**Who and why**
- Nurseries and flower auctions ship plants on trolleys. The empty wheeled bases come back in stacks that staff lift apart by hand.
- An integrator fits one machine to each customer's hall, with power and air brought to the rear.

**Product**
- A floor-standing machine that stacks and destacks Danish trolley bases, one at a time, from the bottom of the stack.

**The base**
- 1350 x 565 mm, 22 kg, castors 100 mm.
- Side rails 30 mm wide, undersides 120 mm above the floor.
- Bases stand on each other's corner sockets, 161 mm apart.

**Targets**
- Stacks of up to 14 bases with loose posts lying in them.
- Lifted load 500 kg, its centre up to 200 mm from the middle of the base towards the open end.
- Three bases a minute with one operator, who rolls bases in and out by hand at the same end, often a little askew.
- Step at the entry: 8 mm at most.
- Footprint within 2.1 x 1.0 m. Mass under 400 kg, for a pallet truck.
- Emergency stop 0.8 to 1.1 m above the floor.

**Site**
- 230 V single phase, 1.3 kW. Compressed air up to 8 bar, 8 litres a cycle at most.
- Damp hall, soil and leaves on the floor, splashes but no hosing.

**Safety and upkeep**
- The stack stays up when power or air fails, and can then be let down by hand.
- Guard openings to ISO 13857.
- The drive is lubricated without tools.

**Making and cost**
- 30 machines a year, mid-priced.
- The maker is a sheet-metal and welding shop with a small machine room. No dies, moulds or casting patterns, and no large welding fixture.

The designer's answer:

**What one cycle asks**

The machine must hold the second base with everything above it, so the bottom one can roll out. Lifted castors start 161 mm above the bottom base's wheels and must pass its 235 mm sockets. I lift the stack 138 mm, which leaves 64 mm of air. The carriages work between 12 and 323 mm of a 350 mm stroke.

At 100 mm/s, creeping at 20 mm/s over the last 37 mm, the three lift moves take about 11 s. Two arm swings take 3 s and pulling the base out about 2.5 s. That is 16 to 17 s, against 20 allowed.

**Two slim sides, not one long reach**

One housing with long arms would leave the other side open. But 4.9 kN at the middle of the bay, 300 mm from the wall, puts about 1.5 kN m into one carriage. I put a slim lifting side on each flank and join them by a drive bay at the closed end. Each arm then reaches only its nearest rail.

The bay is 591 mm wide, 13 mm more than the base at each side. The 1.0 m limit leaves 204 mm for each side.

**Keeping both sides level**

Air cylinders could lift, but 5.3 kN (500 kg plus about 40 kg of carriages and arms) at 6 bar needs two 80 mm bores. Those use about 25 litres a stroke, and nothing ties them together. Instead one brake gearmotor turns a cross shaft in the drive bay, and a 12B chain lifts each side.

- Motor: 1.1 kW, 7.5 N m. Through 75:1 that is 560 N m before losses. The inverter limits it to 305 N m, which at the sprocket's 51.8 mm radius gives 5.9 kN. While speeding up it allows 400 N m, or 7.7 kN.
- Chain: 29 kN against 2.95 kN a side, a factor of 9.8.
- Brake: 15 N m x 75 = 1,125 N m, against 275 N m from the load.

If one side jams, its chain can see the whole 7.7 kN peak, a factor of 3.8. The top idler then carries 2 x 7.7 x cos 24° = 14.0 kN. Its double-row 4205 bearing is rated 14.6 kN static, but the rotor's inertia adds a shock, still to be worked out; a larger bearing may be needed. The shaft's 35 mm journal sees 7.7 kN x 75 mm / 4,209 mm³ = 137 MPa in bending, 160 MPa with torsion, against 305 MPa yield for C45.

A deflector leads the loaded strand under the cabinet. A tensioner in the slack strand is pushed up by a jack screw and leaves the carriage's height alone.

**Arms that cannot swing out under load**

A sliding fork must reach about 80 mm into the bay and be guided over 120 mm more. With a 50 mm chain lane that needs 250 mm a side. Swinging arms fold along the wall instead.

Each side has two arms, 590 mm apart, joined by a tie rod and turned by one cylinder of 50 mm bore and 80 mm stroke. It gives at least 990 N x 35.6 mm = 35 N m, at the swung-in end. The arms turn unloaded, so only friction and inertia resist. Both cylinders use about 4 litres a cycle, plus the tubes.

With the load 200 mm off centre, its weight lies 145 mm ahead of the chains. Each front arm takes 4,905 x 440/590 / 2 = 1.83 kN, up to 82 mm from its pivot when the base sits against the far wall. That is 149 N m, or 102 MPa across the pin bore of the 18 mm S355 arm. If the stack rocks onto a single front arm, this doubles to about 205 MPa, against 345 MPa yield; the stress of the pin's press fit is still to be added. A 25 mm 42CrMo4 pin in two bronze bushes takes the moment, and the cylinder none.

An acetal pad carries the rail. A screw head at the tip stands 6 mm above the pad, behind the rail, so the arm stays under the load even without air. It still passes 6 mm below the rail when the arm swings in.

**Carriages against a front-heavy stack**

Each carriage is a 60 x 40 x 3 tube between two 10 mm cheeks, with combined rollers in steel channels. The offset load tips it with 2,452 N x 145 mm = 356 N m. The rollers are 188 mm apart in height, so they push back with 1.9 kN. A bare cheek would see 390 MPa where it leaves the beam, so each gets a rib, which brings it to about 50 MPa, and a strut joins their tops.

**Letting a crooked base slide in**

The walls flare out by 25° at the entry, to a mouth of about 715 mm. The arm windows could catch a socket, so their upright edges are folded away from the bay. A 108 mm high tongue also reaches across most of each window at rail height, backed by a 4 mm plate. The arms swing under the tongue at the low level and over it at the waiting level.

**A frame that locates itself**

At 30 a year I stay with laser, brake, saw, lathe, mill and welding. Most upright plates have tabs that drop into slots in the 5 mm floor plate, which therefore serves as the welding fixture. Windows in that plate save about 22 kg. The frame is S235. The arms, carriages, doublers and guide channels are S355. The yellow covers are 1.5 mm DC01, powder-coated.

Bought parts are the gearmotor, chains, bearings, rollers, cylinders, valves, cabinet, control box and sensors. Motor, cabinet and braking resistor are IP54 or better, and the shaft and idler bearings are sealed.

**Knowing where everything is**

Inductive switches on the near side mark the three levels. Three on the far side start the creep and show that the far carriage keeps up. Two safety switches trip before the rubber buffers. A light barrier at the mouth and a switch in the back wall tell whether the bay is empty or a base is home. Lowering runs only while start is held.

Tubes and leads run in hooks under the top caps and reach each carriage through a hanging loop. Mains and air enter at the rear.

**Building and servicing**

Weld and coat the frame. Build the carriages with arms and cylinders. Fit the gearmotor, shaft, channels and idlers, and lower the carriages in from above. Then come the top stops, sprockets and chains, which are levelled in slots at the carriages. Air set, cabinet, chain guard, sill guard, cables and covers follow.

The sill guard is a 3 mm plate that shuts the gap under the cabinet, where an arm could otherwise reach the turning cross shaft. It slides in from the rear and is held by three screws, two of them shared with the chain guard.

The near panel comes off by six screws, with the button box left in place, and the far one by nine. The chains have self-lubricating bushes, because oil given behind the rubber cap would reach only the 310 mm or so that pass there. Two 6 mm holes in a fixed guard behind the cap, one for a lamp, show the running chain; the rest is inspected with the panels off.

**Check against the brief**

- 14 bases, 500 kg, 200 mm off centre: not fully shown. The load takes 275 of the 305 N m allowed; friction must fit in the other 30, and is to be worked out. I estimate that the pads differ by about 4 mm in height; to be tested.
- Three a minute: not shown. The 16 to 17 s leave about 3 s for the operator's way back to the start button; to be timed, and the creep shortened if that is too little.
- Askew entry: to be tested.
- Step: met, 5 mm against 8.
- Footprint: met, 1,900 x 905 mm over the screw heads, leads apart, against 2,100 x 1,000.
- Mass: nominally 300 kg, but my sum of the pieces is nearer 340 kg. Under 400 kg either way; to be weighed. How a pallet truck gets under the flat floor plate is still to be worked out.
- Emergency stop: met, its top is at 979 mm, between 800 and 1,100.
- Power: met in steady lifting; 590 W at the chains is about 1 kW from the mains. While speeding up, 770 W at the chains comes to about 1.3 kW, the limit itself. This is to be measured, and the peak torque lowered if it is over.
- Air: met, about 4 litres plus under 3 for the tubes, at 6 bar, against 8.
- Damp hall: to be tested. Motor, cabinet, control box and resistor are rated for it; the valves, the guide rollers and the low chain run, with soil about, are not proven.
- Power or air failure: met; brake and arm tips hold the stack. The brake's hand release lets it down, but nine rear-cover screws must come out first.
- ISO 13857: met at the inspection holes, 6 mm wide and 29 mm from the chain, against 5 mm asked. Met under the cabinet, where the sill guard's notches for the air hoses are 14 mm wide and about 160 mm from the cross shaft, against 120 mm asked. Missed from inside an empty bay: through the rear arm window a hand can reach the tensioner, about 100 mm behind the wall, and the low idler is within an arm's reach too. This place needs a further guard before release, which the model doesn't have yet. Under 10 mm are free between the tensioner's chain and the tie rod that swings past it, so the guard's shape and fixing are still to be worked out.
- Lubrication without tools: met; the 12B chains have self-lubricating bushes, which need no oiling, and are ordered for 29 kN. Their life in the damp is to be tested.
- No dies, moulds, patterns or large fixture: met.
- Mid price: not costed.

There is no catch if a chain breaks. So far I rely on the factor of 9.8 and on regular inspection. No machine may ship until each carriage has a catch that locks it to the frame as soon as its chain stops pulling, and stops the lift too, so that the other side cannot tilt the stack; its strength, and the room for it in the slim sides, are still to be worked out. The model doesn't have this catch yet. The welded chain lugs and the 10 mm plates that carry the top idlers are to be tested at the 7.7 kN of a jam. In these plates 14.0 kN x 19 mm can give 249 MPa across their 64 mm width, over the 235 MPa of S235, so they must be thickened or stiffened before release.

design.py (build123d, millimetres) builds the pieces and their assembly, and ends with product, the parts list, where each made piece names the folder of its shop programs. Its other words: bodies: what moves as one, the first standing still; joins: how the copies of a body hold; joints: a tree, each at 0 in the pose drawn; stops: copies that meet at the end of a range; loops: pins that close a linkage; couples: gears, screws, belts and cables; cables: drawn only; order: each copy with the way it comes from, and how far; show: about six seconds of the product at work; carries: the load of its use; yearly: how many are made in a year; spec: the ratings, loads, sizes and flows of such a product; drives: what moves each axis; tools: tool points with their payload. Part 1 of 4:

FILE: design.py
"""Stacker and destacker for the wheeled bases of Danish flower trolleys.

Two slim lifting sides and a drive bay stand in a U on one floor plate. A brake gearmotor turns a cross shaft,
and on each side an endless roller chain lifts a carriage. Each carriage has two short arms that an air cylinder
swings under the side rail of a base. X runs from the open end to the drive bay, Y from the near side to the far one.
"""

import math

from build123d import *


# Floor plate and frame
PLATE_L, WIDTH, PLATE_T, PLATE_R = 1900, 900, 5, 8
FRAME_Y, FRAME_TOP, FRAME_END = 2, 698, 1890
TUBE, TUBE_WALL, TUBE_R = 30, 2, 4
POST_TOP = FRAME_TOP - TUBE
POST_L = POST_TOP - PLATE_T
RAIL_Y, RAIL_Z = FRAME_Y + TUBE / 2, FRAME_TOP - TUBE / 2
FRAME_IN = FRAME_Y + TUBE
MID_X, POST_OFF, POST_W = 690, 465, 60
POST_X = (MID_X - POST_OFF, MID_X + POST_OFF)
FRAME_START = POST_X[0] - POST_W / 2
BAY_POST_X = FRAME_END - TUBE / 2
BAY_POST_Y = (65, 275, WIDTH - RAIL_Y)
TAB_L, TAB_H, TAB_PLAY = 40, 4, 0.4  # tabs that locate the upright plates in the floor plate
WALL_T, SHEET_T, PLATE_4, PLATE_8, PLATE_10, PLATE_12 = 2.5, 3, 4, 8, 10, 12
SIDE_CUT, FLOOR_CUTS = (275, 1105, 45, 140), [(400, 1350, 330, 570), (1475, 1850, 330, 715), (1640, 1850, 745, 860)]  # x, x, y, y of the floor plate's windows
LEAD_IN, WELD_PLAY, VENT = 0.5, 0.2, 4  # chamfer of bores and shaft ends, play of a round seat that is welded, vent of a tube that is welded shut
CLEAR = {4: 4.5, 5: 5.5, 6: 6.6, 8: 9, 10: 11, 12: 13.5, 16: 17.5}
PITCH = {4: 0.7, 5: 0.8, 6: 1, 8: 1.25, 10: 1.5, 12: 1.75, 16: 2}

# Side walls, with their flared entry
WALL_Y, WALL_TOP, WALL_STEP_X = 152, 730, 1400
WALL_IN = WALL_Y + WALL_T
FLARE_X, FLARE_L, FLARE_ANGLE, FLARE_LOW, FLARE_LIP = 185, 148, 25, 600, 23
FLARE_END = (FLARE_X - FLARE_L * math.cos(math.radians(FLARE_ANGLE)), WALL_Y + WALL_T / 2 - FLARE_L * math.sin(math.radians(FLARE_ANGLE)))
WINDOW_X, WINDOW_Z, WINDOW_R = (-124, 28), (70, 456), 12  # way of the arms, from their pivots
TONGUE_X, TONGUE_Z, TONGUE_ANGLE = -28, (127, 235), 15  # it keeps a base's sockets out of the window; the arms swing under or over it, and rise past its end
RAMP_L, RAMP_ROOT, RELIEF = 16, 5, 3  # the upright edges are folded outward, so that a base's sockets slide over them
RAMP_RUN, RAMP_DEPTH = RAMP_L * math.cos(math.radians(FLARE_ANGLE)), RAMP_L * math.sin(math.radians(FLARE_ANGLE))
TONGUE_DEPTH = RAMP_RUN * math.tan(math.radians(TONGUE_ANGLE))  # the tongue's tip stays 5 clear of the carriage
DOUBLER_LAND, DOUBLER_OUT, DOUBLER_LEG = 4, 8, 100  # a plate backs each tongue, and is held by the column or stands on the floor plate
DOUBLER_Z, DOUBLER_END = (TONGUE_Z[0] + DOUBLER_LAND, TONGUE_Z[1] - DOUBLER_LAND), TONGUE_X - RAMP_RUN - RAMP_ROOT
BRACKET_Z, BRACKET_H, BRACKET_Y, BRACKET_KNEE = 168, 60, 17, 62
BEAM_X, BEAM_Y, BEAM_Z, BEAM_HOLE = 90, 74, 140, 14  # light barrier: it meets the middle of the front sockets of a base that is home, and the side rails of one that is part out
BEAM_LUG_W, BEAM_LUG_FOOT, BEAM_SET = 24, 36, 14
SPARE_LOOP = (166, 33)  # x and radius of the spare turn in the barrier's lead
BACK_X, BACK_FLANGE = 1440, 33  # back wall of the bay
BAY_X = BACK_X + WALL_T
BACK_SCREW_X = BACK_X + BACK_FLANGE - 10
END_STOP, END_STOP_LAND, END_STOP_TAB, END_STOP_Z = 20, 2, 12, (580, 690)  # ribs that the sockets roll against; their ramps square up the sinking stack
FILLER_X, FILLER_RETURN = (1420, 1475), (57, 166)  # backs the near panel's edge and shuts the gap beside the cabinet's door
STRAP_Y, STRAP_TOP, STRAP_FOOT = 8, (610, 660), (590, 700)  # ties the front post down to the idler frame's foot

# Columns and guides
COLUMN_T, COLUMN_OFF, COLUMN_TOP = PLATE_4, 481, FRAME_TOP - SHEET_T
COLUMN_X = (MID_X - COLUMN_OFF - COLUMN_T / 2, MID_X + COLUMN_OFF + COLUMN_T / 2)
COLUMN_TAB_Y = 92
CHANNEL_W, CHANNEL_H, CHANNEL_WALL, CHANNEL_L = 65, 30, 6, 630  # the track for combined rollers of 52.5
CHANNEL_GAP = PLATE_4 + 1  # the front doubler passes between channel and wall
GUIDE_Y, CHANNEL_Z = WALL_Y - CHANNEL_GAP - CHANNEL_W / 2, COLUMN_TOP - CHANNEL_L / 2
CHANNEL_SCREW_OFF, CHANNEL_SCREW_PITCH, CHANNEL_SCREWS = 15.5, 160, 4
CHANNEL_SCREW_Z = [CHANNEL_Z + (k - (CHANNEL_SCREWS - 1) / 2) * CHANNEL_SCREW_PITCH for k in range(CHANNEL_SCREWS)]
CHAIN_NOTCH_Y, CHAIN_NOTCH_Z = 60, ((95, 180), (290, 340))
LEAD_HOLE, LEAD_HOLES = 14, ((52, 668), (72, 640), (72, 60))
TOP_STOP, TOP_STOP_Z, TOP_STOP_PITCH, TOP_STOP_TAP = (48, 36, 20), COLUMN_TOP - 11, 20, 13  # block screwed into each channel's top
TOP_STOP_Y = [GUIDE_Y + s * TOP_STOP_PITCH / 2 for s in (-1, 1)]

# Way of the tubes and leads inside each side
BUNDLE_AT, BUNDLE_HOLE, BUNDLE_HOLE_Y = (73, 660), 32, 64
HOOK_X, HOOK_W, HOOK_EYE, HOOK_SLOT = (420, 650, 835), 38, 28, 9
LOOP_X, HANGER_Z, TIE_Y, TIE_SLOT = 470, 560, (16, 47.5), (3, 8)  # the loop hangs between two cable ties

# Top caps
CAP_Y, CAP_WEB_Y, CAP_LUG, CAP_SCREW_ROOM = 40, 119, (49, 30), 13
CAP_LUG_X = (MID_X - COLUMN_OFF + CAP_LUG[1] / 2, MID_X + COLUMN_OFF - CAP_LUG[1] / 2)
CAP_SCREW_Y, CAP_LEAD = (52, 72), (1362, 103.5, 52, 11)  # the slot lets the button box's cable down

# Yellow covers
COVER_T, COVER_LOW, PANEL_X, PANEL_FLANGE = 1.5, 10, (190, 1460), 95
COVER_SCREW_Z = (50, 345, 645)
ACCESS_D, ACCESS_AT = 64, (1274, 226)
SLIT_X, SLIT_Z, SLIT_W, SLIT_BRIDGE = (1172, 1452), (117, 614), (1.5, 2), 20  # a hatch is cut round the access hole, and hangs on bridges
NIP_GUARD, NIP_GUARD_Y, SIGHT_HOLE, SIGHT_HOLE_OFF = 92, 7, 6, 15  # 5 behind the panel; holes of 6, 29 from the chain, meet ISO 13857
TOP_SCREW_X, TOP_SCREW_Y, REAR_LIP = (1490, 1845), (200, WIDTH / 2, WIDTH - 200), 16
MAINS_HOLE, AIR_HOLE = (135, 45), (170, 45)  # y, z in the rear cover
TOP_SCREWS = [(x, y) for x in TOP_SCREW_X for y in (RAIL_Y, WIDTH - RAIL_Y)] + [(x, y) for x in (BACK_SCREW_X, BAY_POST_X) for y in TOP_SCREW_Y]
PLUG_AT, AIR_PLUG_AT = (FRAME_END + 70, 330, 18.5), (FRAME_END + 35, 330, 8.5)
RIVET_NUT, RIVET_NUT_L = {4: 6, 5: 7}, 9  # their holes, wherever a screw goes into a thin wall

# Trolley base: the standard Danish (CC) base, 1350 x 565
BASE_L, BASE_W, BASE_PITCH, BASES = 1350, 565, 161, 10
BASE_RAIL, BASE_RAIL_Z, BASE_DECK, SOCKET, SOCKET_Z = 30, (120, 155), (150.5, 152), 40, 74
CASTOR_X, CASTOR_Y, CASTOR_D, CASTOR_W = (145, 1175), 62, 100, 34
CASTORS = [(x, y) for x in CASTOR_X for y in (CASTOR_Y, BASE_W - CASTOR_Y)]
LOOSE_POST, LOOSE_POSTS, LOOSE_POST_X = (1720, 30, 25), 4, -500
BASE_X, BASE_Y = BACK_X - END_STOP - BASE_L, (WIDTH - BASE_W) / 2
END_STOP_Y = BASE_Y + SOCKET / 2

# Carriage, with its heights at the bottom of the stroke
STROKE, LOW_LEVEL, CLEARED = 350, 12, 150  # it works between 12 and 323
RAISED = LOW_LEVEL + BASE_PITCH  # it waits here, with its pads 12 under the second base
LEVELS = (LOW_LEVEL, RAISED, RAISED + CLEARED)
BUFFER_D, BUFFER_H, TOP_BUFFER_H, BUFFER_STUD = 25, 10, 15, 18
PIVOT_Y, ARM_OFF = 116, 295
ARM_X = (MID_X - ARM_OFF, MID_X + ARM_OFF)
CARRIER_W, CARRIER_H, CARRIER_WALL, CARRIER_R, CARRIER_Y, CARRIER_Z, CARRIER_OFF = 60, 40, 3, 6, 113, 40, 436
CHEEK_Y, CHEEK_Z, CHEEK_R = (81, 145), (PLATE_T + BUFFER_H, TOP_STOP_Z - TOP_STOP[2] / 2 - TOP_BUFFER_H - STROKE), 6
CHEEK_X = (MID_X - CARRIER_OFF - PLATE_10 / 2, MID_X + CARRIER_OFF + PLATE_10 / 2)
FLAG_Y, FLAG_Z = 62, (145, 220)
CHEEK_RIB, CHEEK_RIB_TOP, STRUT, STRUT_AT = (55, 15), 290, 20, (132, 245)  # ribs and strut close the carriage to a frame, against a stack that is heavy at one end
ROLLER_D, ROLLER_W, ROLLER_GAP, ROLLER_STUD, ROLLER_Z = 52.5, 17, 7, 16, (92, 280)
STUD_L, STUD_SHANK, STUD_PLAY, CLOCK_PIN, CLOCK_OFF, CLOCK_HOLE = 22, 7, 0.03, (5, 6), 14, 5.2  # the pin keeps the side roller's axis level
LUG_W, LUG_R, LUG_X, LUG_BOLT_Z, LUG_TOP = 60, 20, 650, (160, 200), 222
GUSSET_OFF, GUSSET_TOP = 20, 64
DOG_POCKETS, DOG_SLOT, DOG_REACH, DOG_HALF = 4, 14, 6, (20, 44)
KEEPER_H, KEEPER_X = 70, 598
ROLLER_REACH = MID_X - CARRIER_OFF - PLATE_10 - (MID_X - COLUMN_OFF + CHANNEL_WALL) - 0.4

# Arms
ARM_PLATE, ARM_T, ARM_Z, ARM_L, ARM_ROOT_R, ARM_TIP_R, SWING = 20, 18, 77, 107, 26, 14, 90  # both faces are milled, which sets the pivots' end play
LIP_SCREW = (12, 16, 18)  # its head stands at the arm's tip, 6 over the pad, and hooks behind the base's rail
CYLINDER_BORE, CYLINDER_STROKE, CYLINDER_L, EYE_D, EYE_W, TAIL_W = 50, 80, 305, 16, 21, 26
LEVER_L, LEVER_R, TIE_L = CYLINDER_STROKE / 2 / math.sin(math.radians(SWING / 2)), 17, 40
LEVER_ANGLE = 90 + SWING / 2  # from the arm's own line
PIN_D, PIN_PLAY, PIN_PRESS, PIN_HEAD, PIN_RELIEF = 25, 0.09, 0.04, (32, 3), (24.5, 3)  # pressing the bushes in takes 0.04 of the play
HUB_D, HUB_L, BUSH_D, BUSH_L, BUSH_FLANGE, BUSH_PRESS = 40, 58, 30, 20, (38, 2.5), 0.05
END_PLAY = 0.5
PIN_L = HUB_L + 2 * BUSH_FLANGE[1] + END_PLAY  # below the arm
END_WASHER, END_TAP = (34, 3), 16
PAD_X, PAD_W, PAD_T, PAD_SCREW_X, PAD_SINK = (46, 96), 30, 6, (58, 84), 12
TIE_W, TIE_T, TIE_EYE_R, TIE_BORE, TIE_PLAY = 12, PLATE_8, 11, 12, 0.06
TIE_BUSH_L, TIE_FLANGE = 9.2, (20, 1.5)  # the rod rests on the flange, and stays free in plate up to 8.9 thick
TIE_BELLY, TIE_TAPER = 20, (60, 110)  # wider between the hubs, against buckling
TAIL_POST_D, TAIL_PLAY, TAIL_STICK = 25, 0.06, 5
CYLINDER_Z = ARM_Z + ARM_T + 3 + EYE_W / 2  # over an M16 washer
LEVER_DIR = (math.cos(math.radians(180 + LEVER_ANGLE)), math.sin(math.radians(180 + LEVER_ANGLE)))
EYE_AT = (ARM_X[0] + LEVER_L * LEVER_DIR[0], PIVOT_Y + LEVER_L * LEVER_DIR[1])
TIE_AT = [(x + TIE_L * LEVER_DIR[0], PIVOT_Y + TIE_L * LEVER_DIR[1]) for x in ARM_X]
TAIL_X = EYE_AT[0] + CYLINDER_L
TAIL_POST_Z = CARRIER_Z - CARRIER_H / 2 - TAIL_STICK
TAIL_SHOULDER = CYLINDER_Z - TAIL_W / 2 - TAIL_POST_Z
TAIL_POST_L = TAIL_SHOULDER + TAIL_W + END_PLAY
CYLINDER_SPAN = math.dist(EYE_AT, (TAIL_X, PIVOT_Y))
PORT_X, REED_X, PORT_TOP, BARREL_D, REED_TOP = (40, 166), (68, 138), 52, 53, 35
ROD_SHOULDER, EYE_NECK = CYLINDER_SPAN - 72, 64

# Lift drive: ISO 606 12B-1 chain on wheels of 17 teeth
CHAIN_P, CHAIN_ROLLER, CHAIN_INNER, CHAIN_PLATE, CHAIN_H, CHAIN_LINKS, CHAIN_Y = 19.05, 12.07, 11.68, 1.85, 16.1, 146, 46
TEETH, TOOTH_W, TIP_D, SEAT_R, SEAT_ANGLE, FLANK_R, TOOTH_EASE = 17, 11, 112, 6.2, 126, 28, (1.3, 6)
PITCH_R = CHAIN_P / 2 / math.sin(math.pi / TEETH)
LUG_Y = CHAIN_Y + PLATE_10
LIFT_PER_DEGREE = TEETH * CHAIN_P / 360
SHAFT_AT, DEFLECTOR_AT, TENSIONER_AT = (1550, 90), (1388, 194), (930, 133)  # the deflector leads the loaded strand under the cabinet
TOP_IDLER_AT, LOW_IDLER_AT = (MID_X + PITCH_R, 626), (MID_X + PITCH_R, 71)
IDLER_AT = (TOP_IDLER_AT, DEFLECTOR_AT, LOW_IDLER_AT, TENSIONER_AT)
SPROCKET_HUB_D, SPROCKET_L, SET_SCREW_AT = 66, 50, 26
IDLER_HUB_D, IDLER_W, IDLER_SHOULDER_D = 76, 25, 46
BALL_BEARING, SEAT_PRESS = (25, 52, 18), 0.02  # 4205, two rows, for the whole pull on one chain; the turning outer ring sits in N7
CIRCLIP_GROOVE, CIRCLIP_T = (55, 2.15), 2  # DIN 472 for a bore of 52
AXLE_D, AXLE_HEAD, AXLE_FLATS, AXLE_SHORT = 32, 7, (27, 4), 1
SPACER_L = CHAIN_Y - BALL_BEARING[2] / 2 - FRAME_IN
AXLE_L = BALL_BEARING[2] + SPACER_L - AXLE_SHORT
IDLER_FRAME_W, BRACE_W, BRACE_FOOT, BRACE_TOP = 64, 36, 1105, 640
PEDESTAL_W, PEDESTAL_FOOT, DEFLECTOR_TOP, TENSIONER_TOP = 60, 110, 224, 205
DEFLECTOR_X, DEFLECTOR_TOE, DEFLECTOR_BAR = (POST_X[1] + POST_W / 2, 1450), 50, 28  # the chain pulls it upward, so it spans from the side post to a gusset
GUSSET_X, GUSSET_KNEE, GUSSET_Z = BACK_X + WALL_T / 2, 64, (36, 120)  # in line with the back wall; the slack strand passes over its low end
TENSIONER_SLOT = (-5, 52)  # in the slack strand; it takes up 56 of chain, which is 2 % or more than a pair of links
TENSIONER_BLOCK, JACK_LUG, JACK_Y, JACK_Z, JACK_SCREW = 36, (40, 19), 12, 96, (8, 80, 13, 5.3)
SHAFT_D, JOURNAL_D, SHAFT_END_Y, JOURNAL_L, JOURNAL_PLAY, SHAFT_PLAY = 40, 35, 40, 102, 0.02, 0.04  # the shoulders stand 3 clear of the bearings
SHAFT_L = WIDTH - 2 * SHAFT_END_Y
SPROCKET_KEY, GEARBOX_KEY, KEY_DEPTH, HUB_KEY_DEPTH, KEY_IN = (10, 8, 45), (12, 8, 100), 5, 3.3, 25.5  # DIN 6885
BEARING_PLATE_Y, BEARING_PLATE_W, BEARING_PLATE_TOP, BEARING_HOLES, SHAFT_HOLE = WALL_Y - PLATE_12, 130, 155, 92, 60  # UCF207
BEARING_LAP_X = 1390  # the plate laps the side wall, which takes the chain's pull
RIB_Y, RIB_TOP, RIB_TAB_X = BAY_POST_Y[1] + TUBE / 2, 62, 1650
GEARBOX_W, GEARBOX_PCD, GEAR_RATIO, MOTOR_OFF, MOTOR_FOOT, OUTPUT_HUB = 140, 100, 75, 10, 150, 18
TORQUE_PIN, TORQUE_R, TORQUE_BUSH = (200, -54), (64, 25), (25, 30)
TORQUE_Y = RIB_Y + PLATE_10 + TORQUE_BUSH[1] / 2
GEARBOX_Y = TORQUE_Y + (PLATE_10 + GEARBOX_W) / 2
GEARBOX_SCREWS = [(a * GEARBOX_PCD / 2 * math.sqrt(0.5), b * GEARBOX_PCD / 2 * math.sqrt(0.5)) for a in (-1, 1) for b in (-1, 1)]
MOTOR_L, BRAKE_L, TERMINAL_BOX = 225, 55, (128, 90)
RELEASE_D, RELEASE_L, RELEASE_Z = 10, 170, 40  # the brake's hand release, reached with the rear cover off
KEYWAYS = [(KEY_IN, JOURNAL_D, SPROCKET_KEY), (GEARBOX_Y - SHAFT_END_Y, SHAFT_D, GEARBOX_KEY), (SHAFT_L - KEY_IN, JOURNAL_D, SPROCKET_KEY)]
FLOOR_SLOTS = [*[(x, COLUMN_TAB_Y, COLUMN_T, TAB_L) for x in COLUMN_X], *[(x, FRAME_IN - PLATE_10 / 2, TAB_L, PLATE_10) for x in (TOP_IDLER_AT[0], DEFLECTOR_AT[0], TENSIONER_AT[0])],
               (SHAFT_AT[0], BEARING_PLATE_Y + PLATE_12 / 2, TAB_L, PLATE_12), (BACK_X - END_STOP / 2, END_STOP_Y, END_STOP_TAB, PLATE_10)]

# Switches: M12 x 1 barrels, and M18 x 1 for the home switch
SWITCH_Y, SWITCH_HOLE, SWITCH_GAP, SWITCH_SET = 71, 12.5, 2, 10  # set up and down in slots, and in and out by their nuts
# At each end of the stroke the level switch and the overtravel switch read the same near flag, so the carriage's pitch can't bring them together.
STOP_LEAD, TRIP_LEVELS = 2, (4, 340)  # the end levels are signalled 2 early, and the lift stops within 3 of the signal
END_SWITCH_Z = (FLAG_Z[0] + TRIP_LEVELS[0], FLAG_Z[1] + TRIP_LEVELS[1])  # overtravel: the rear flag covers the lower one, the front flag the upper one
LEVEL_SWITCH_Z = (FLAG_Z[1] + LEVELS[0] + STOP_LEAD, FLAG_Z[1] + LEVELS[1], FLAG_Z[0] + LEVELS[2] - STOP_LEAD)  # the rear flag's upper edge marks two, the front flag's lower edge the third
ZONE_SWITCH_Z = [sum(FLAG_Z) / 2 + level for level in LEVELS]  # the far flag covers one from 37 before each level: the lift creeps from there
HOME_SWITCH_AT, HOME_SWITCH_D = (660, 140), 18  # it sees the end rail of the bottom base, 5.5 away
SENSOR_BOX_AT, SENSOR_BOX_HOLES, SENSOR_PORT_PITCH, SENSOR_BAR = (1320, 450), 136, 28, (156, 24)
SENSOR_PORTS = [((k - 1.5) * SENSOR_PORT_PITCH, z) for z in (12, -12) for k in range(4)]
SWITCH_NOSE, SHORT_NOSE, SWITCH_TAIL = MID_X - CARRIER_OFF - PLATE_10 - SWITCH_GAP - (COLUMN_X[0] - COLUMN_T / 2), 19, 28

# Valves and braking resistor on the back wall, the service unit in a recess of the rear cover, and the chain guard that carries the air cock
VALVE_AT, DUMP_VALVE_AT, AIR_HOLES, RESISTOR_AT = (630, 520), (630, 340), 100, (500, 130)
AIR_UNIT_AT, AIR_INLET, AIR_OUTLET = (1800, 795, 340), (13, 40), (24, 17)
RECESS_Y, RECESS_Z = (722, WIDTH - FRAME_IN), (190, 435)
VALVE_PORTS = [(y, x) for y in (-22, 22) for x in (12, 23)]
GUARD_X, GUARD_Y, GUARD_TOP, GUARD_LID_Y = FILLER_X[1] - 3, 28, 162, 70
GUARD_END = SHAFT_AT[0] + BEARING_PLATE_W / 2
GUARD_TAP_Z = (SHAFT_AT[1] - 22, SHAFT_AT[1] + 22)
COCK_AT, COCK_HOLES = (1562, 82), 44
SILL_Y, SILL_END, SILL_NOTCHES = BAY_POST_Y[0] + TUBE / 2, FRAME_END - 2, ((1720, 9), (1815, 26))  # shuts the gap under the cabinet; the two air hoses pass through the notches

# Cabinet: a stock enclosure of 380 x 500 x 210
CABINET, CABINET_AT, DOOR_D, DOOR_GAP, DOOR_PIVOT = (380, 210, 500), (1668, 40, 415), 18, 2, 5
CABINET_BACK = CABINET_AT[1] + CABINET[1]
CABINET_HOLES, BAR_W, BAR_T, SEAL_T = (310, 430), 30, PLATE_8, 2
MOUNT, MOUNT_OFF = (340, 460), 14  # back plate
MOUNT_Y = CABINET_BACK - MOUNT_OFF - PLATE_4
ISOLATOR_AT, RESET_AT, LOCK_AT, PANEL_HOLE = (-43, 100), (44, 102), (-140, 0), 22.5
DIN_RAILS, DIN_L, DIN_HOLES = (160, -165), 280, 260  # TS 35 x 7.5
INVERTER_AT, FILTER_AT, UNIT_HOLES = (-10, -15), (-120, -15), 144
GLAND_X, GLAND_Y = [CABINET_AT[0] + x for x in (20, 47, 74, 101, 128, -15, -55)], 210  # motor, brake, far sensors, valves, mains, earth, resistor
SIDE_GLANDS = [(103.5, 600), (132, 438), (76, 638)]  # button box, near sensors, overtravel switches
GLAND_PAD = 5
MOUNT_SCREWS = [(a * CABINET_HOLES[0] / 2, b * CABINET_HOLES[1] / 2) for a in (-1, 1) for b in (-1, 1)]
DIN_SCREWS = [(s * DIN_HOLES / 2, z) for z in DIN_RAILS for s in (-1, 1)]
UNIT_SCREWS = [(x, z + s * UNIT_HOLES / 2) for x, z in (INVERTER_AT, FILTER_AT) for s in (-1, 1)]
EARTH_AT, BODY_EARTH_AT, DOOR_EARTH_AT, FRAME_EARTH_AT = (-120, -125), (-120, 110), (100, -150), (1700, 40)
EARTH_BOSS, LUG_T = (14, 12), 0.8
CLIP_AT, CLIP_BORE, CLIP_T, CLIP_REACH = (138, 5), 14, 1.5, 16  # the door's wires are clipped on both sides of the hinge
LOCK_NECK, LOCK_SQUARE, CAM_T = DOOR_D + COVER_T, 8, 3
# Devices on the rails: place along the rail, width, height, depth, terminals in a row
BREAKER, CONTROL_BREAKER, SUPPLY, PLC, SAFETY = (-121, 36, 84, 76, 2), (-93, 18, 84, 76, 2), (-62, 40, 90, 100, 4), (8, 92, 90, 66, 14), (70, 22.5, 98, 112, 3)
AC_CONTACTOR, DC_CONTACTOR = [(x, 18, 84, 70, 2) for x in (95, 115)]
LINE_CONTACTOR, TERMINALS = (-88, 36, 70, 86, 4), (35, 200, 50, 50, 33)

# Button box
BOX, BOX_AT, BOX_LID, BOX_HOLES = (150, 84, 185), (403, 58, 840), 4, (126, 161)
BUTTON_Z, BOX_GLAND = (51, 11, -44), (-28, -8)
STAND_Y, STAND_FOOT, STAND_W, STAND_HOLES = BOX_AT[1] + BOX[1] / 2 + BOX_LID, 38, 146, 110
KEY_Z = BUTTON_Z[1]  # the back-off key, on the face toward the drive bay
STAND_TOE = STAND_Y + PLATE_4 - STAND_FOOT
STAND_SCREW_Y = STAND_TOE + 10
BOX_LEAD_AT = (BOX_AT[0] + BOX_GLAND[0], BOX_AT[1] + BOX_GLAND[1])
BOX_WALL, STOP_COLLAR = 3, 12
NECK_D, NECK_L, CONTACT_L = 22, 14, 44  # IEC 60947-5-1 controls for holes of 22.5
BOX_SCREWS = [(BOX_AT[0] + a * BOX_HOLES[0] / 2, BOX_AT[2] + b * BOX_HOLES[1] / 2) for a in (-1, 1) for b in (-1, 1)]
STAND_SCREW_X = [BOX_AT[0] + s * STAND_HOLES / 2 for s in (-1, 1)]

PX, PY, PZ, NX, NY, NZ = (1, 0, 0), (0, 1, 0), (0, 0, 1), (-1, 0, 0), (0, -1, 0), (0, 0, -1)
CUT, LOW = Mode.SUBTRACT, (Align.CENTER, Align.CENTER, Align.MIN)


# Features that many pieces share

def at(x, y, z, up=PZ, along=None):
    """A place whose own z points along up."""
    return Location(Plane((x, y, z), x_dir=along or (PY if up[0] else PX), z_dir=up))


def block(x0, x1, y0, y1, z0, z1, mode=Mode.ADD):
    with Locations((x0, y0, z0)):
        Box(x1 - x0, y1 - y0, z1 - z0, align=Align.MIN, mode=mode)


def boss(d, length, *places, mode=Mode.ADD):
    with Locations(*(places or [Location()])):
        Cylinder(d / 2, length, align=LOW, mode=mode)


def holes(d, depth, *places):
    """Holes from the faces at places, whose z points out of the metal."""
    with Locations(*places):
        Hole(d / 2, depth)


def blind_taps(d, depth, *places):
    """Tapped holes; the drill goes three pitches deeper."""
    core, drilled = (d - PITCH[d]) / 2, depth + 3 * PITCH[d]
    holes(d, depth, *places)
    holes(2 * core, drilled, *places)
    with Locations(*[p * Location((0, 0, -drilled), (180, 0, 0)) for p in places]):
        Cone(core, 0, core * math.tan(math.radians(31)), align=LOW, mode=CUT)


def window(x0, x1, y0, y1, r=0, mode=CUT):
    with Locations(((x0 + x1) / 2, (y0 + y1) / 2)):
        RectangleRounded(x1 - x0, y1 - y0, r, mode=mode) if r else Rectangle(x1 - x0, y1 - y0, mode=mode)


def circles(d, *points, mode=CUT):
    with Locations(*points):
        Circle(d / 2, mode=mode)


def slot(d, a, b):
    """A slot with round ends about a and b."""
    with Locations(((a[0] + b[0]) / 2, (a[1] + b[1]) / 2)):
        SlotCenterToCenter(math.dist(a, b), d, rotation=math.degrees(math.atan2(b[1] - a[1], b[0] - a[0])))


def tab(x, long=TAB_L):
    window(x - long / 2, x + long / 2, PLATE_T - TAB_H, PLATE_T, mode=Mode.ADD)


def round_corners(sketch, r, *points):
    fillet([v for v in sketch.vertices() if any(math.dist((v.X, v.Y), p) < 0.01 for p in points)], r)


def link_outline(a, ra, b, rb):
    """Two circles and the tangents between them."""
    way, lean = math.atan2(b[1] - a[1], b[0] - a[0]), math.acos((ra - rb) / math.dist(a, b))
    with BuildSketch() as link:
        Polygon(*[(c[0] + r * math.cos(way + s * lean), c[1] + r * math.sin(way + s * lean)) for c, r, s in ((a, ra, -1), (b, rb, -1), (b, rb, 1), (a, ra, 1))], align=None)
        circles(2 * ra, a, mode=Mode.ADD)
        circles(2 * rb, b, mode=Mode.ADD)
    return link.sketch


def bent_section(points, t, r, plane):
    """The section of a sheet t thick along a middle line, bent with the inside radius r."""
    line = [Vector(p) for p in points]
    ways = [(b - a).normalized() for a, b in zip(line, line[1:])]
    turns = list(zip([ways[0], *ways], [*ways, ways[-1]]))
    shifts = [Vector(-(u + v).Y, (u + v).X) * (t / 2 / (1 + u.dot(v))) for u, v in turns]
    with BuildSketch(plane) as section:
        Polygon(*[p - s for p, s in zip(line, shifts)], *[p + s for p, s in zip(line, shifts)][::-1], align=None)
        for p, s, (u, v) in list(zip(line, shifts, turns))[1:-1]:
            inward = s if u.cross(v).Z > 0 else -s
            round_corners(section, r, tuple(p + inward)[:2])
            round_corners(section, r + t, tuple(p - inward)[:2])
    return section.sketch


def tube_section(w, h, wall, r):
    with BuildSketch() as section:
        RectangleRounded(w, h, r)
        RectangleRounded(w - 2 * wall, h - 2 * wall, r - wall, mode=CUT)
    return section.sketch


def half_section(*points):
    """(radius, z) corners of a turned shape."""
    with BuildSketch(Plane.XZ) as section:
        Polygon(*points, align=None)
    return section.sketch


def rims(part, d, *heights):
    """The circular edges of diameter d at those heights."""
    return [e for e in part.edges().filter_by(GeomType.CIRCLE) if abs(2 * e.radius - d) < 0.005 and any(abs(e.center().Z - z) < 0.005 for z in heights)]


def hexagon(flats, plane=Plane.XY):
    with BuildSketch(plane) as section:
        RegularPolygon(flats / 2, 6, major_radius=False)
    return section.sketch


WALL_FITTINGS = [*[at(BAY_X, y + s * AIR_HOLES / 2, z, PX) for y, z in (VALVE_AT, DUMP_VALVE_AT) for s in (-1, 1)],
                 *[at(BAY_X, RESISTOR_AT[0], RESISTOR_AT[1] + s * UNIT_HOLES / 2, PX) for s in (-1, 1)]]
COCK_FITTINGS = [at(COCK_AT[0], GUARD_Y, COCK_AT[1] + s * COCK_HOLES / 2, NY) for s in (-1, 1)]
RECESS_FITTINGS = [at(*AIR_UNIT_AT, PX) * Pos(s * AIR_HOLES / 2) for s in (-1, 1)]
RECESS_HOLES = [at(AIR_UNIT_AT[0] + AIR_INLET[1], RECESS_Y[0], AIR_UNIT_AT[2] + AIR_INLET[0], NY), at(AIR_UNIT_AT[0] + AIR_OUTLET[1], AIR_UNIT_AT[1] + AIR_OUTLET[0], RECESS_Z[1])]
OUTPUT_GRUB = at(0, (GEARBOX_W + OUTPUT_HUB) / 2, SHAFT_D / 2 + 6)
BODY_EARTH = at(BODY_EARTH_AT[0], BODY_EARTH_AT[1] - CABINET_AT[1], COVER_T + EARTH_BOSS[1] - CABINET[2] / 2)
DOOR_EARTH = at(DOOR_EARTH_AT[0], COVER_T + EARTH_BOSS[1], DOOR_EARTH_AT[1], PY, PZ)
DOOR_CLIP = at(CLIP_AT[0], COVER_T + EARTH_BOSS[1], CLIP_AT[1], PY)
DOOR_HINGE = at(CABINET[0] / 2 - DOOR_PIVOT, DOOR_PIVOT, 0)
CABINET_GLANDS = ([at(x - CABINET_AT[0], GLAND_Y - CABINET_AT[1], -CABINET[2] / 2, NZ) for x in GLAND_X]
                  + [at(-CABINET[0] / 2, y - CABINET_AT[1], z - CABINET_AT[2], NX) for y, z in SIDE_GLANDS])
GRUB_PLACES = [at(x * (JOURNAL_D / 2 + 6), y * (JOURNAL_D / 2 + 6), 39, (x, y, 0)) for x, y, _ in (PX, PY)]


# The welded frame. Its large pieces have their origin at the floor plate's corner.


def make_floor_plate():
    with BuildPart() as plate:
        with BuildSketch():
            window(0, PLATE_L, 0, WIDTH, PLATE_R, Mode.ADD)
            for x, y, long, wide in [*FLOOR_SLOTS, *[(x, WIDTH - y, a, b) for x, y, a, b in FLOOR_SLOTS], (RIB_TAB_X, RIB_Y + PLATE_10 / 2, TAB_L, PLATE_10)]:
                with Locations((x, y)):
                    Rectangle(long + TAB_PLAY, wide + TAB_PLAY, mode=CUT)
            for cut in (SIDE_CUT, (*SIDE_CUT[:2], WIDTH - SIDE_CUT[3], WIDTH - SIDE_CUT[2]), *FLOOR_CUTS):
                window(*cut, WINDOW_R)
            circles(6, *[(x, y) for x in CHEEK_X for y in (GUIDE_Y, WIDTH - GUIDE_Y)])  # M6 for the buffers, whose studs carry no load
        extrude(amount=PLATE_T)
    return plate.part


def make_near_wall():
    middle, root = WALL_Y + WALL_T / 2, RAMP_RUN + RAMP_ROOT
    (front, rear), bottom, top = WINDOW_X, WINDOW_Z[0] + RELIEF, WINDOW_Z[1] - RELIEF
    ramps = [(rear, bottom, top, RAMP_DEPTH), (TONGUE_X, *TONGUE_Z, TONGUE_DEPTH), (front, bottom, TONGUE_Z[0] - RELIEF, RAMP_DEPTH), (front, TONGUE_Z[1] + RELIEF, top, RAMP_DEPTH)]
    flare = Plane((FLARE_X, middle, 0), x_dir=(*(Vector(FLARE_X, middle) - Vector(FLARE_END)).normalized(),), z_dir=(math.sin(math.radians(FLARE_ANGLE)), -math.cos(math.radians(FLARE_ANGLE)), 0))
    with BuildPart() as wall:
        extrude(bent_section([(FLARE_END[0], FLARE_END[1] - FLARE_LIP), FLARE_END, (FLARE_X, middle), (BAY_X, middle)], WALL_T, WALL_T, Plane.XY.offset(PLATE_T)), WALL_TOP - PLATE_T, dir=PZ)
        with BuildSketch(flare):  # the cut corner, and the hole for the light beam
            Polygon((-FLARE_L - 2 * FLARE_LIP, FLARE_LOW), (-FLARE_L + 2 * WALL_T, FLARE_LOW), (-WALL_T, WALL_TOP), (-FLARE_L - 2 * FLARE_LIP, WALL_TOP), align=None)
            circles(BEAM_HOLE, ((BEAM_X - FLARE_X) / math.cos(math.radians(FLARE_ANGLE)), BEAM_Z), mode=Mode.ADD)
        extrude(amount=2 * FLARE_LIP, both=True, mode=CUT)
        with BuildSketch(Plane.XZ.offset(-middle)):
            for x in ARM_X:
                window(x + front - root, x + rear + root, *WINDOW_Z, mode=Mode.ADD)
                window(x + front - root, x + TONGUE_X - root, *TONGUE_Z)
                circles(RELIEF, (x + front - root, TONGUE_Z[0] - RELIEF / 2), (x + front - root, TONGUE_Z[1] + RELIEF / 2), mode=Mode.ADD)  # round ends at the tongue's root
            window(WALL_STEP_X, BAY_X, FRAME_TOP, WALL_TOP, mode=Mode.ADD)
        extrude(amount=WALL_T, both=True, mode=CUT)
        for x in ARM_X:
            for off, low, high, deep in ramps:
                edge, way = x + off, math.copysign(1, off)
                extrude(bent_section([(edge + way * root, middle), (edge + way * RAMP_RUN, middle), (edge, middle - deep)], WALL_T, WALL_T, Plane.XY.offset(low)), high - low, dir=PZ)
    return wall.part


def make_far_wall():
    near = make_near_wall()
    with BuildPart() as wall:
        mirror(near, about=Plane.XZ)
    return wall.part


def make_front_doubler():  # backs the front tongue; its root passes through the column and is welded from outside
    with BuildPart() as doubler:
        with BuildSketch():
            window(COLUMN_X[0] - COLUMN_T / 2 - DOUBLER_OUT, ARM_X[0] + DOUBLER_END, *DOUBLER_Z, RELIEF, Mode.ADD)
        extrude(amount=PLATE_4 / 2, both=True)
    return doubler.part


def make_rear_doubler():  # backs the rear tongue and the wall at its root, down to the floor plate
    (low, high), end, x1 = DOUBLER_Z, ARM_X[1] + DOUBLER_END, ARM_X[1] + WINDOW_X[0] - RAMP_RUN - RAMP_ROOT - DOUBLER_LAND
    x0 = x1 - DOUBLER_LEG
    with BuildPart() as doubler:
        with BuildSketch() as outline:
            Polygon((x0, PLATE_T), (x1, PLATE_T), (x1, low), (end, low), (end, high), (x0, high), align=None)
            round_corners(outline, RELIEF, (x1, low), (end, low), (end, high), (x0, high))
        extrude(amount=PLATE_4 / 2, both=True)
    return doubler.part


def make_back_wall():
    middle, top = BACK_X + WALL_T / 2, FRAME_TOP - WALL_T / 2
    with BuildPart() as wall:
        extrude(bent_section([(middle, PLATE_T), (middle, top), (BACK_X + BACK_FLANGE, top)], WALL_T, WALL_T, Plane.XZ.offset(-WALL_IN)), WIDTH - 2 * WALL_IN, dir=PY)
        holes(HOME_SWITCH_D + 0.5, WALL_T, at(BAY_X, *HOME_SWITCH_AT, PX))
        holes(RIVET_NUT[4], WALL_T, *WALL_FITTINGS)
        holes(RIVET_NUT[5], WALL_T, *[at(BACK_SCREW_X, y, FRAME_TOP) for y in TOP_SCREW_Y])
    return wall.part


def make_entry_bracket():
    x = FLARE_END[0] + (WALL_T + SHEET_T) / 2
    with BuildPart() as bracket:
        extrude(bent_section([(x, FLARE_END[1] - 2 * SHEET_T), (x, BRACKET_KNEE), (x + BRACKET_KNEE - BRACKET_Y, BRACKET_Y), (FRAME_START, BRACKET_Y)], SHEET_T, SHEET_T, Plane.XY), BRACKET_H / 2, both=True)
    return bracket.part


def make_barrier_lug():
    foot = PLATE_T + COLUMN_T / 2 - BEAM_Z
    with BuildPart() as lug:
        extrude(bent_section([(-BEAM_LUG_FOOT, foot), (0, foot), (0, 0)], COLUMN_T, COLUMN_T, Plane.YZ), BEAM_LUG_W / 2, both=True)
        boss(BEAM_LUG_W, COLUMN_T, at(0, -COLUMN_T / 2, 0, PY))
        with BuildSketch(Plane.XZ):  # the sensor goes in under the entry bracket, and is pushed up
            slot(SWITCH_HOLE, (0, 0), (0, -BEAM_SET))
        extrude(amount=COLUMN_T, both=True, mode=CUT)
    return lug.part


def make_side_post():
    with BuildPart() as post:
        extrude(tube_section(POST_W, TUBE, TUBE_WALL, TUBE_R), POST_L)
        holes(RIVET_NUT[5], TUBE_WALL, *[at(0, -TUBE / 2, z - PLATE_T, NY) for z in COVER_SCREW_Z])
    return post.part


def make_bay_post():
    with BuildPart() as post:
        extrude(tube_section(TUBE, TUBE, TUBE_WALL, TUBE_R), POST_L)
        holes(RIVET_NUT[5], TUBE_WALL, *[at(x * TUBE / 2, y * TUBE / 2, z - PLATE_T, (x, y, 0)) for x, y, _ in (PX, PY) for z in COVER_SCREW_Z])
    return post.part


def make_top_rail():
    with BuildPart() as rail:
        extrude(tube_section(TUBE, TUBE, TUBE_WALL, TUBE_R), FRAME_END - FRAME_START)
        holes(RIVET_NUT[5], TUBE_WALL, *[at(0, TUBE / 2, x - FRAME_START, PY) for x in TOP_SCREW_X])
    return rail.part


def make_rear_rail():
    with BuildPart() as rail:
        extrude(tube_section(TUBE, TUBE, TUBE_WALL, TUBE_R), WIDTH - 2 * FRAME_IN)
        holes(RIVET_NUT[5], TUBE_WALL, *[at(0, -TUBE / 2, y - FRAME_IN, NY) for y in TOP_SCREW_Y])
    return rail.part


def column_outline(switch_heights):
    with BuildSketch() as outline:
        window(FRAME_IN, WALL_Y, PLATE_T, COLUMN_TOP, mode=Mode.ADD)
        tab(COLUMN_TAB_Y)
        circles(CLEAR[6], *[(GUIDE_Y + CHANNEL_SCREW_OFF, z) for z in CHANNEL_SCREW_Z])
        circles(CLEAR[8], *[(y, TOP_STOP_Z) for y in TOP_STOP_Y])
        with Locations(*[(SWITCH_Y, z) for z in switch_heights]):
            SlotCenterToCenter(SWITCH_SET, SWITCH_HOLE, rotation=90, mode=CUT)
    return outline.sketch


def make_front_column():
    outline = column_outline([END_SWITCH_Z[1], LEVEL_SWITCH_Z[2]])
    with BuildPart() as column:
        extrude(outline, COLUMN_T / 2, both=True)
        holes(LEAD_HOLE, COLUMN_T, *[at(y, z, 0) for y, z in LEAD_HOLES])
        block(WALL_Y - PLATE_4, WALL_Y, DOUBLER_Z[0] - TAB_PLAY, DOUBLER_Z[1] + TAB_PLAY, -COLUMN_T, COLUMN_T, CUT)  # for the doubler's root
    return column.part


def make_rear_column():
    outline = column_outline([END_SWITCH_Z[0], *LEVEL_SWITCH_Z[:2], *ZONE_SWITCH_Z])
    with BuildPart() as column:
        extrude(outline, COLUMN_T / 2, both=True)
        with BuildSketch():  # ways for the two chain strands, the tubes and the leads
            for notch in CHAIN_NOTCH_Z:
                window(0, CHAIN_NOTCH_Y, *notch, CHEEK_R, Mode.ADD)
            circles(BUNDLE_HOLE, (BUNDLE_HOLE_Y, BUNDLE_AT[1]), mode=Mode.ADD)
        extrude(amount=COLUMN_T, both=True, mode=CUT)
    return column.part


def make_cap_lug():  # welded from below, so that the cap lies flat on it
    with BuildPart() as lug:
        with BuildSketch():
            window(-CAP_LUG[1] / 2, CAP_LUG[1] / 2, 0, CAP_LUG[0], mode=Mode.ADD)
            circles(5, *[(0, y - FRAME_IN) for y in CAP_SCREW_Y])
        extrude(amount=PLATE_10 / 2, both=True)
    return lug.part


def make_idler_frame():  # the brace takes the pull of the loaded strand
    x0, x1 = TOP_IDLER_AT[0] - IDLER_FRAME_W / 2, TOP_IDLER_AT[0] + IDLER_FRAME_W / 2
    drop = BRACE_W * (BRACE_TOP - PLATE_T) / (BRACE_FOOT - x1)
    with BuildPart() as frame:
        with BuildSketch() as outline:
            Polygon((x0, PLATE_T), (x1, PLATE_T), (x1, BRACE_TOP - drop), (BRACE_FOOT - BRACE_W, PLATE_T), (BRACE_FOOT, PLATE_T), (x1, BRACE_TOP), (x1, POST_TOP), (x0, POST_TOP), align=None)
            round_corners(outline, PLATE_10, (x1, BRACE_TOP - drop))
            tab(TOP_IDLER_AT[0])
            circles(CLEAR[16], TOP_IDLER_AT, LOW_IDLER_AT)
        extrude(amount=PLATE_10 / 2, both=True)
    return frame.part


def make_deflector_plate():  # a strut leads the chain's pull down to the side post
    (x0, x1), (x, z), bar = DEFLECTOR_X, DEFLECTOR_AT, DEFLECTOR_BAR
    head, sill = [(x + PEDESTAL_W / 2, DEFLECTOR_TOP), (x - PEDESTAL_W / 2, DEFLECTOR_TOP)], PLATE_T + bar
    slope = (DEFLECTOR_TOP - DEFLECTOR_TOE) / (head[1][0] - x0)
    drop = bar * math.hypot(1, slope)
    opening = [(x0 + (sill + drop - DEFLECTOR_TOE) / slope, sill), (x1 - 1.5 * bar, sill), (x, z - bar), (x0 + (z - bar + drop - DEFLECTOR_TOE) / slope, z - bar)]
    with BuildPart() as plate:
        with BuildSketch() as outline:
            Polygon((x0, PLATE_T), (x1, PLATE_T), (x1, DEFLECTOR_TOE), *head, (x0, DEFLECTOR_TOE), align=None)
            Polygon(*opening, align=None, mode=CUT)
            round_corners(outline, PLATE_10, *head, *opening)
            tab(x)
            circles(CLEAR[16], DEFLECTOR_AT)
        extrude(amount=PLATE_10 / 2, both=True)
    return plate.part


def make_deflector_gusset():  # ties the deflector plate's rear foot to the bearing plate and the back wall behind it
    low, high = GUSSET_Z
    with BuildPart() as gusset:
        with BuildSketch() as outline:
            Polygon((FRAME_IN, PLATE_T), (BEARING_PLATE_Y, PLATE_T), (BEARING_PLATE_Y, high), (BEARING_PLATE_Y - PLATE_10, high), (GUSSET_KNEE, low), (FRAME_IN, low), align=None)
            round_corners(outline, PLATE_10, (GUSSET_KNEE, low))
        extrude(amount=PLATE_8 / 2, both=True)
    return gusset.part


def make_nip_guard():  # fixed behind the access hole; its two holes let a lamp and the eye at the chain
    (x, z), half = ACCESS_AT, NIP_GUARD / 2
    with BuildPart() as guard:
        with BuildSketch() as outline:
            window(DEFLECTOR_X[0], x + half, z - half, z + half, mode=Mode.ADD)
            round_corners(outline, PLATE_10, (x + half, z - half), (x + half, z + half))
            circles(SIGHT_HOLE, (x, z + SIGHT_HOLE_OFF), (x + SIGHT_HOLE_OFF, z))
        extrude(amount=SHEET_T / 2, both=True)
    return guard.part


def make_tensioner_plate():
    x, z = TENSIONER_AT
    head = [(x + PEDESTAL_W / 2, TENSIONER_TOP), (x - PEDESTAL_W / 2, TENSIONER_TOP)]
    with BuildPart() as plate:
        with BuildSketch() as outline:
            Polygon((x - PEDESTAL_FOOT / 2, PLATE_T), (x + PEDESTAL_FOOT / 2, PLATE_T), *head, align=None)
            round_corners(outline, PLATE_10, *head)
            tab(x)
        extrude(amount=PLATE_10 / 2, both=True)
        with BuildSketch():
            slot(CLEAR[16], *[(x, z + end) for end in TENSIONER_SLOT])
        extrude(amount=PLATE_10, both=True, mode=CUT)
    return plate.part


def make_jack_lug():  # its screw pushes the tensioner up into the chain
    wide, deep = JACK_LUG
    with BuildPart() as lug:
        with BuildSketch() as outline:
            window(-wide / 2, wide / 2, -deep, 0, mode=Mode.ADD)
            round_corners(outline, CHEEK_R, (-wide / 2, -deep), (wide / 2, -deep))
            circles(JACK_SCREW[0], (0, JACK_Y - FRAME_IN + PLATE_10))
        extrude(amount=PLATE_10 / 2, both=True)
    return lug.part


def make_bearing_plate():  # holes for a UCF207 flange unit
    half, lap = BEARING_PLATE_W / 2, BEARING_LAP_X - SHAFT_AT[0]
    with BuildPart() as plate:
        with BuildSketch() as outline:
            window(lap, half, PLATE_T, BEARING_PLATE_TOP, mode=Mode.ADD)
            round_corners(outline, CHEEK_R, (lap, BEARING_PLATE_TOP), (half, BEARING_PLATE_TOP))
            tab(0)
            with Locations((0, SHAFT_AT[1])):
                Circle(SHAFT_HOLE / 2, mode=CUT)
                with GridLocations(BEARING_HOLES, BEARING_HOLES, 2, 2):
                    Circle(12 / 2, mode=CUT)
        extrude(amount=PLATE_12 / 2, both=True)
        blind_taps(6, 10, *[at(half, z, 0, PX) for z in GUARD_TAP_Z])
    return plate.part


def make_torque_rib():
    with BuildPart() as rib:
        with BuildSketch():
            window(BAY_X, FRAME_END, PLATE_T, RIB_TOP, mode=Mode.ADD)
            tab(RIB_TAB_X)
            circles(CLEAR[12], (SHAFT_AT[0] + TORQUE_PIN[0], SHAFT_AT[1] + TORQUE_PIN[1]))
            circles(6, FRAME_EARTH_AT)
        extrude(amount=PLATE_10 / 2, both=True)
    return rib.part


def make_cabinet_bar():
    with BuildPart() as bar:
        with BuildSketch():
            window(BAY_X - CABINET_AT[0], BAY_POST_X - CABINET_AT[0], -BAR_W / 2, BAR_W / 2, mode=Mode.ADD)
            with GridLocations(CABINET_HOLES[0], 0, 2, 1):
                Circle(6 / 2, mode=CUT)
        extrude(amount=BAR_T / 2, both=True)
    return bar.part


def make_sensor_bar():
    with BuildPart() as bar:
        with BuildSketch():
            Rectangle(*SENSOR_BAR)
            with GridLocations(SENSOR_BOX_HOLES, 0, 2, 1):
                Circle(4 / 2, mode=CUT)
        extrude(amount=PLATE_8 / 2, both=True)
    return bar.part

def make_frame_strap():  # the load tips each side inward and lifts its posts; the brace holds the rear one down
    x = POST_X[0] + POST_W / 2
    knee = (STRAP_FOOT[1] - BRACE_W - (STRAP_FOOT[1] - x) * BRACE_W / STRAP_TOP[1], PLATE_T + BRACE_W)
    with BuildPart() as strap:
        with BuildSketch():
            Polygon((x, STRAP_TOP[1]), (x, STRAP_TOP[0]), knee, (STRAP_FOOT[0], knee[1]), (STRAP_FOOT[0], PLATE_T), (STRAP_FOOT[1], PLATE_T), align=None)
        extrude(amount=PLATE_4 / 2, both=True)
    return strap.part


def make_end_stop():
    knee, top = END_STOP_Z
    with BuildPart() as stop:
        with BuildSketch():
            Polygon((-END_STOP, PLATE_T), (0, PLATE_T), (0, top), (-END_STOP_LAND, top), (-END_STOP, knee), align=None)
            tab(-END_STOP / 2, END_STOP_TAB)
        extrude(amount=PLATE_10 / 2, both=True)
    return stop.part


def make_filler_post():
    x, front, back = PANEL_X[1] - WALL_T, FRAME_Y + WALL_T / 2, FRAME_IN - WALL_T
    with BuildPart() as post:
        extrude(bent_section([(FILLER_X[0], front), (x, front), (x, back), (FILLER_X[1], back), (FILLER_X[1], FILLER_RETURN[0])], WALL_T, WALL_T, Plane.XY), POST_L, dir=PZ)
        block(GUARD_X - 1, FILLER_X[1] + WALL_T, FRAME_Y, FILLER_RETURN[0], 0, FILLER_RETURN[1] - PLATE_T, CUT)  # the chain passes below
    return post.part


def make_air_recess():  # a pan behind the rear cover's window: gauge, knob and bowl are reached from outside
    x, t = AIR_UNIT_AT[0] - COVER_T / 2, COVER_T
    (y0, y1), (z0, z1), rim, corner = RECESS_Y, RECESS_Z, FRAME_END - TUBE_R, 2 * COVER_T + 1
    with BuildPart() as pan:
        extrude(bent_section([(rim, y0 + t / 2), (x, y0 + t / 2), (x, y1 - t / 2), (rim, y1 - t / 2)], t, t, Plane.XY.offset(z0 + corner)), z1 - z0 - 2 * corner, dir=PZ)
        extrude(bent_section([(rim, z0 + t / 2), (x, z0 + t / 2), (x, z1 - t / 2), (rim, z1 - t / 2)], t, t, Plane.XZ.offset(-y0 - corner)), y1 - y0 - 2 * corner, dir=PY)
        holes(RIVET_NUT[4], t, *RECESS_FITTINGS)
        holes(LEAD_HOLE, t, *RECESS_HOLES)
    return pan.part


def make_hose_hanger():
    wide, low = TIE_Y[1] + TIE_SLOT[0] + PLATE_8, HANGER_Z - TUBE / 2
    with BuildPart() as hanger:
        with BuildSketch() as outline:
            Polygon((TIE_Y[0], low), (wide, low), (wide, RAIL_Z + 8), (FRAME_IN, RAIL_Z + 8), (FRAME_IN, POST_TOP), (TIE_Y[0], POST_TOP), align=None)
            round_corners(outline, CHEEK_R, (TIE_Y[0], low), (wide, low))
            window(TIE_Y[1], TIE_Y[1] + TIE_SLOT[0], HANGER_Z - TIE_SLOT[1] / 2, HANGER_Z + TIE_SLOT[1] / 2)
            window(FRAME_IN + PLATE_8, wide, HANGER_Z + TUBE, RAIL_Z + 8)
        extrude(amount=SHEET_T / 2, both=True)
    return hanger.part


# Pieces screwed to the frame

def make_top_stop():
    long, wide, high = TOP_STOP
    with BuildPart() as stop:
        with BuildSketch() as outline:
            window(0, long, -wide / 2, wide / 2, mode=Mode.ADD)
            round_corners(outline, CHEEK_R, (long, -wide / 2), (long, wide / 2))
            circles(6, (CHEEK_X[0] - COLUMN_X[0] - COLUMN_T / 2 - CHANNEL_WALL, 0))
        extrude(amount=high / 2, both=True)
        blind_taps(8, TOP_STOP_TAP, *[at(0, y - GUIDE_Y, 0, NX) for y in TOP_STOP_Y])
    return stop.part


def make_lead_hook():  # welded under the cap; the tubes and leads slip in from the side
    low, top = -HOOK_W / 2, COLUMN_TOP - BUNDLE_AT[1]
    with BuildPart() as hook:
        with BuildSketch() as outline:
            window(low, -low, low, top, mode=Mode.ADD)
            round_corners(outline, PLATE_10, (low, low), (-low, low))
            Circle(HOOK_EYE / 2, mode=CUT)
            window(low, 0, 0, HOOK_SLOT)
        extrude(amount=PLATE_4 / 2, both=True)
    return hook.part


def make_guide_channel():
    with BuildPart() as channel:
        with BuildSketch():
            window(-CHANNEL_W / 2, CHANNEL_W / 2, 0, CHANNEL_H, mode=Mode.ADD)
            window(-CHANNEL_W / 2 + CHANNEL_WALL, CHANNEL_W / 2 - CHANNEL_WALL, CHANNEL_WALL, CHANNEL_H)
        extrude(amount=CHANNEL_L / 2, both=True)
        holes(6, CHANNEL_WALL, *[at(-CHANNEL_SCREW_OFF, 0, z - CHANNEL_Z, NY) for z in CHANNEL_SCREW_Z])
        holes(CLEAR[8], CHANNEL_WALL, *[at(y - GUIDE_Y, 0, s * (TOP_STOP_Z - CHANNEL_Z), NY) for y in TOP_STOP_Y for s in (-1, 1)])  # it fits either way up
    return channel.part


def plain_cap():
    low, high = FRAME_TOP - SHEET_T / 2, WALL_TOP - SHEET_T / 2
    with BuildPart() as cap:
        extrude(bent_section([(CAP_Y, low), (CAP_WEB_Y, low), (CAP_WEB_Y, high), (WALL_Y, high)], SHEET_T, SHEET_T, Plane.YZ.offset(FRAME_START)), WALL_STEP_X - FRAME_START, dir=PX)
        holes(CLEAR[5], SHEET_T, *[at(x, y, FRAME_TOP) for x in CAP_LUG_X for y in CAP_SCREW_Y])
    return cap.part


def make_near_cap():
    plain, (x, y, long, wide) = plain_cap(), CAP_LEAD
    with BuildPart() as cap:
        add(plain)
        holes(RIVET_NUT[5], SHEET_T, *[at(x, STAND_SCREW_Y, FRAME_TOP) for x in STAND_SCREW_X])
        with BuildSketch(Plane.XY.offset(FRAME_TOP)):
            with Locations((x, y)):
                SlotOverall(long, wide)
            with Locations((BOX_LEAD_AT[0], CAP_Y)):
                SlotOverall(2 * (BOX_LEAD_AT[1] - CAP_Y) + 2 * LEAD_HOLE, 2 * LEAD_HOLE, rotation=90)
        extrude(amount=-SHEET_T, mode=CUT)
    return cap.part


def make_far_cap():
    plain = plain_cap()
    with BuildPart() as cap:
        mirror(plain, about=Plane.XZ)
    return cap.part


def plain_panel(end):
    side, top = FRAME_Y - COVER_T / 2, FRAME_TOP + COVER_T / 2
    with BuildPart() as panel:
        extrude(bent_section([(side, COVER_LOW), (side, top), (PANEL_FLANGE, top)], COVER_T, COVER_T, Plane.YZ.offset(PANEL_X[0])), PANEL_X[1] - PANEL_X[0], dir=PX)
        if end > PANEL_X[1]:
            block(PANEL_X[1], end, FRAME_Y - COVER_T, FRAME_Y, COVER_LOW, POST_TOP)
        holes(CLEAR[5] + 1, COVER_T, *[at(x, FRAME_Y, z, NY) for x in (*POST_X, BAY_POST_X) if x < end for z in COVER_SCREW_Z])
        holes(CAP_SCREW_ROOM, COVER_T, *[at(x, y, FRAME_TOP) for x in CAP_LUG_X for y in CAP_SCREW_Y])  # it lifts off over the cap's screws
        holes(ACCESS_D, COVER_T, at(ACCESS_AT[0], FRAME_Y, ACCESS_AT[1], NY))  # the chain is looked at here, through the nip guard
    return panel.part


def make_near_panel():
    plain = plain_panel(PANEL_X[1])
    with BuildPart() as panel:
        add(plain)
        with BuildSketch(Plane.XZ):
            for wide, z in zip(SLIT_W, SLIT_Z):
                slot(wide, *[(x, z) for x in SLIT_X])
            for ends in ((SLIT_Z[0], sum(SLIT_Z) / 2), (sum(SLIT_Z) / 2, SLIT_Z[1])):
                slot(SLIT_W[0], *[(SLIT_X[0], z + way * SLIT_BRIDGE / 2) for z, way in zip(ends, (1, -1))])
        extrude(amount=-FRAME_Y, mode=CUT)
        with BuildSketch(Plane.XY.offset(FRAME_TOP)):  # it comes off with the button box's stand and cable left in place
            slot(LEAD_HOLE, BOX_LEAD_AT, (BOX_LEAD_AT[0], PANEL_FLANGE))
            window(BOX_AT[0] - STAND_W / 2 - RELIEF, BOX_AT[0] + STAND_W / 2 + RELIEF, STAND_TOE - RELIEF, STAND_Y, RELIEF, Mode.ADD)
        extrude(amount=COVER_T, mode=CUT)
    return panel.part


def make_far_panel():  # it closes the drive bay too
    plain = plain_panel(FRAME_END)
    with BuildPart() as panel:
        mirror(plain, about=Plane.XZ)
    return panel.part
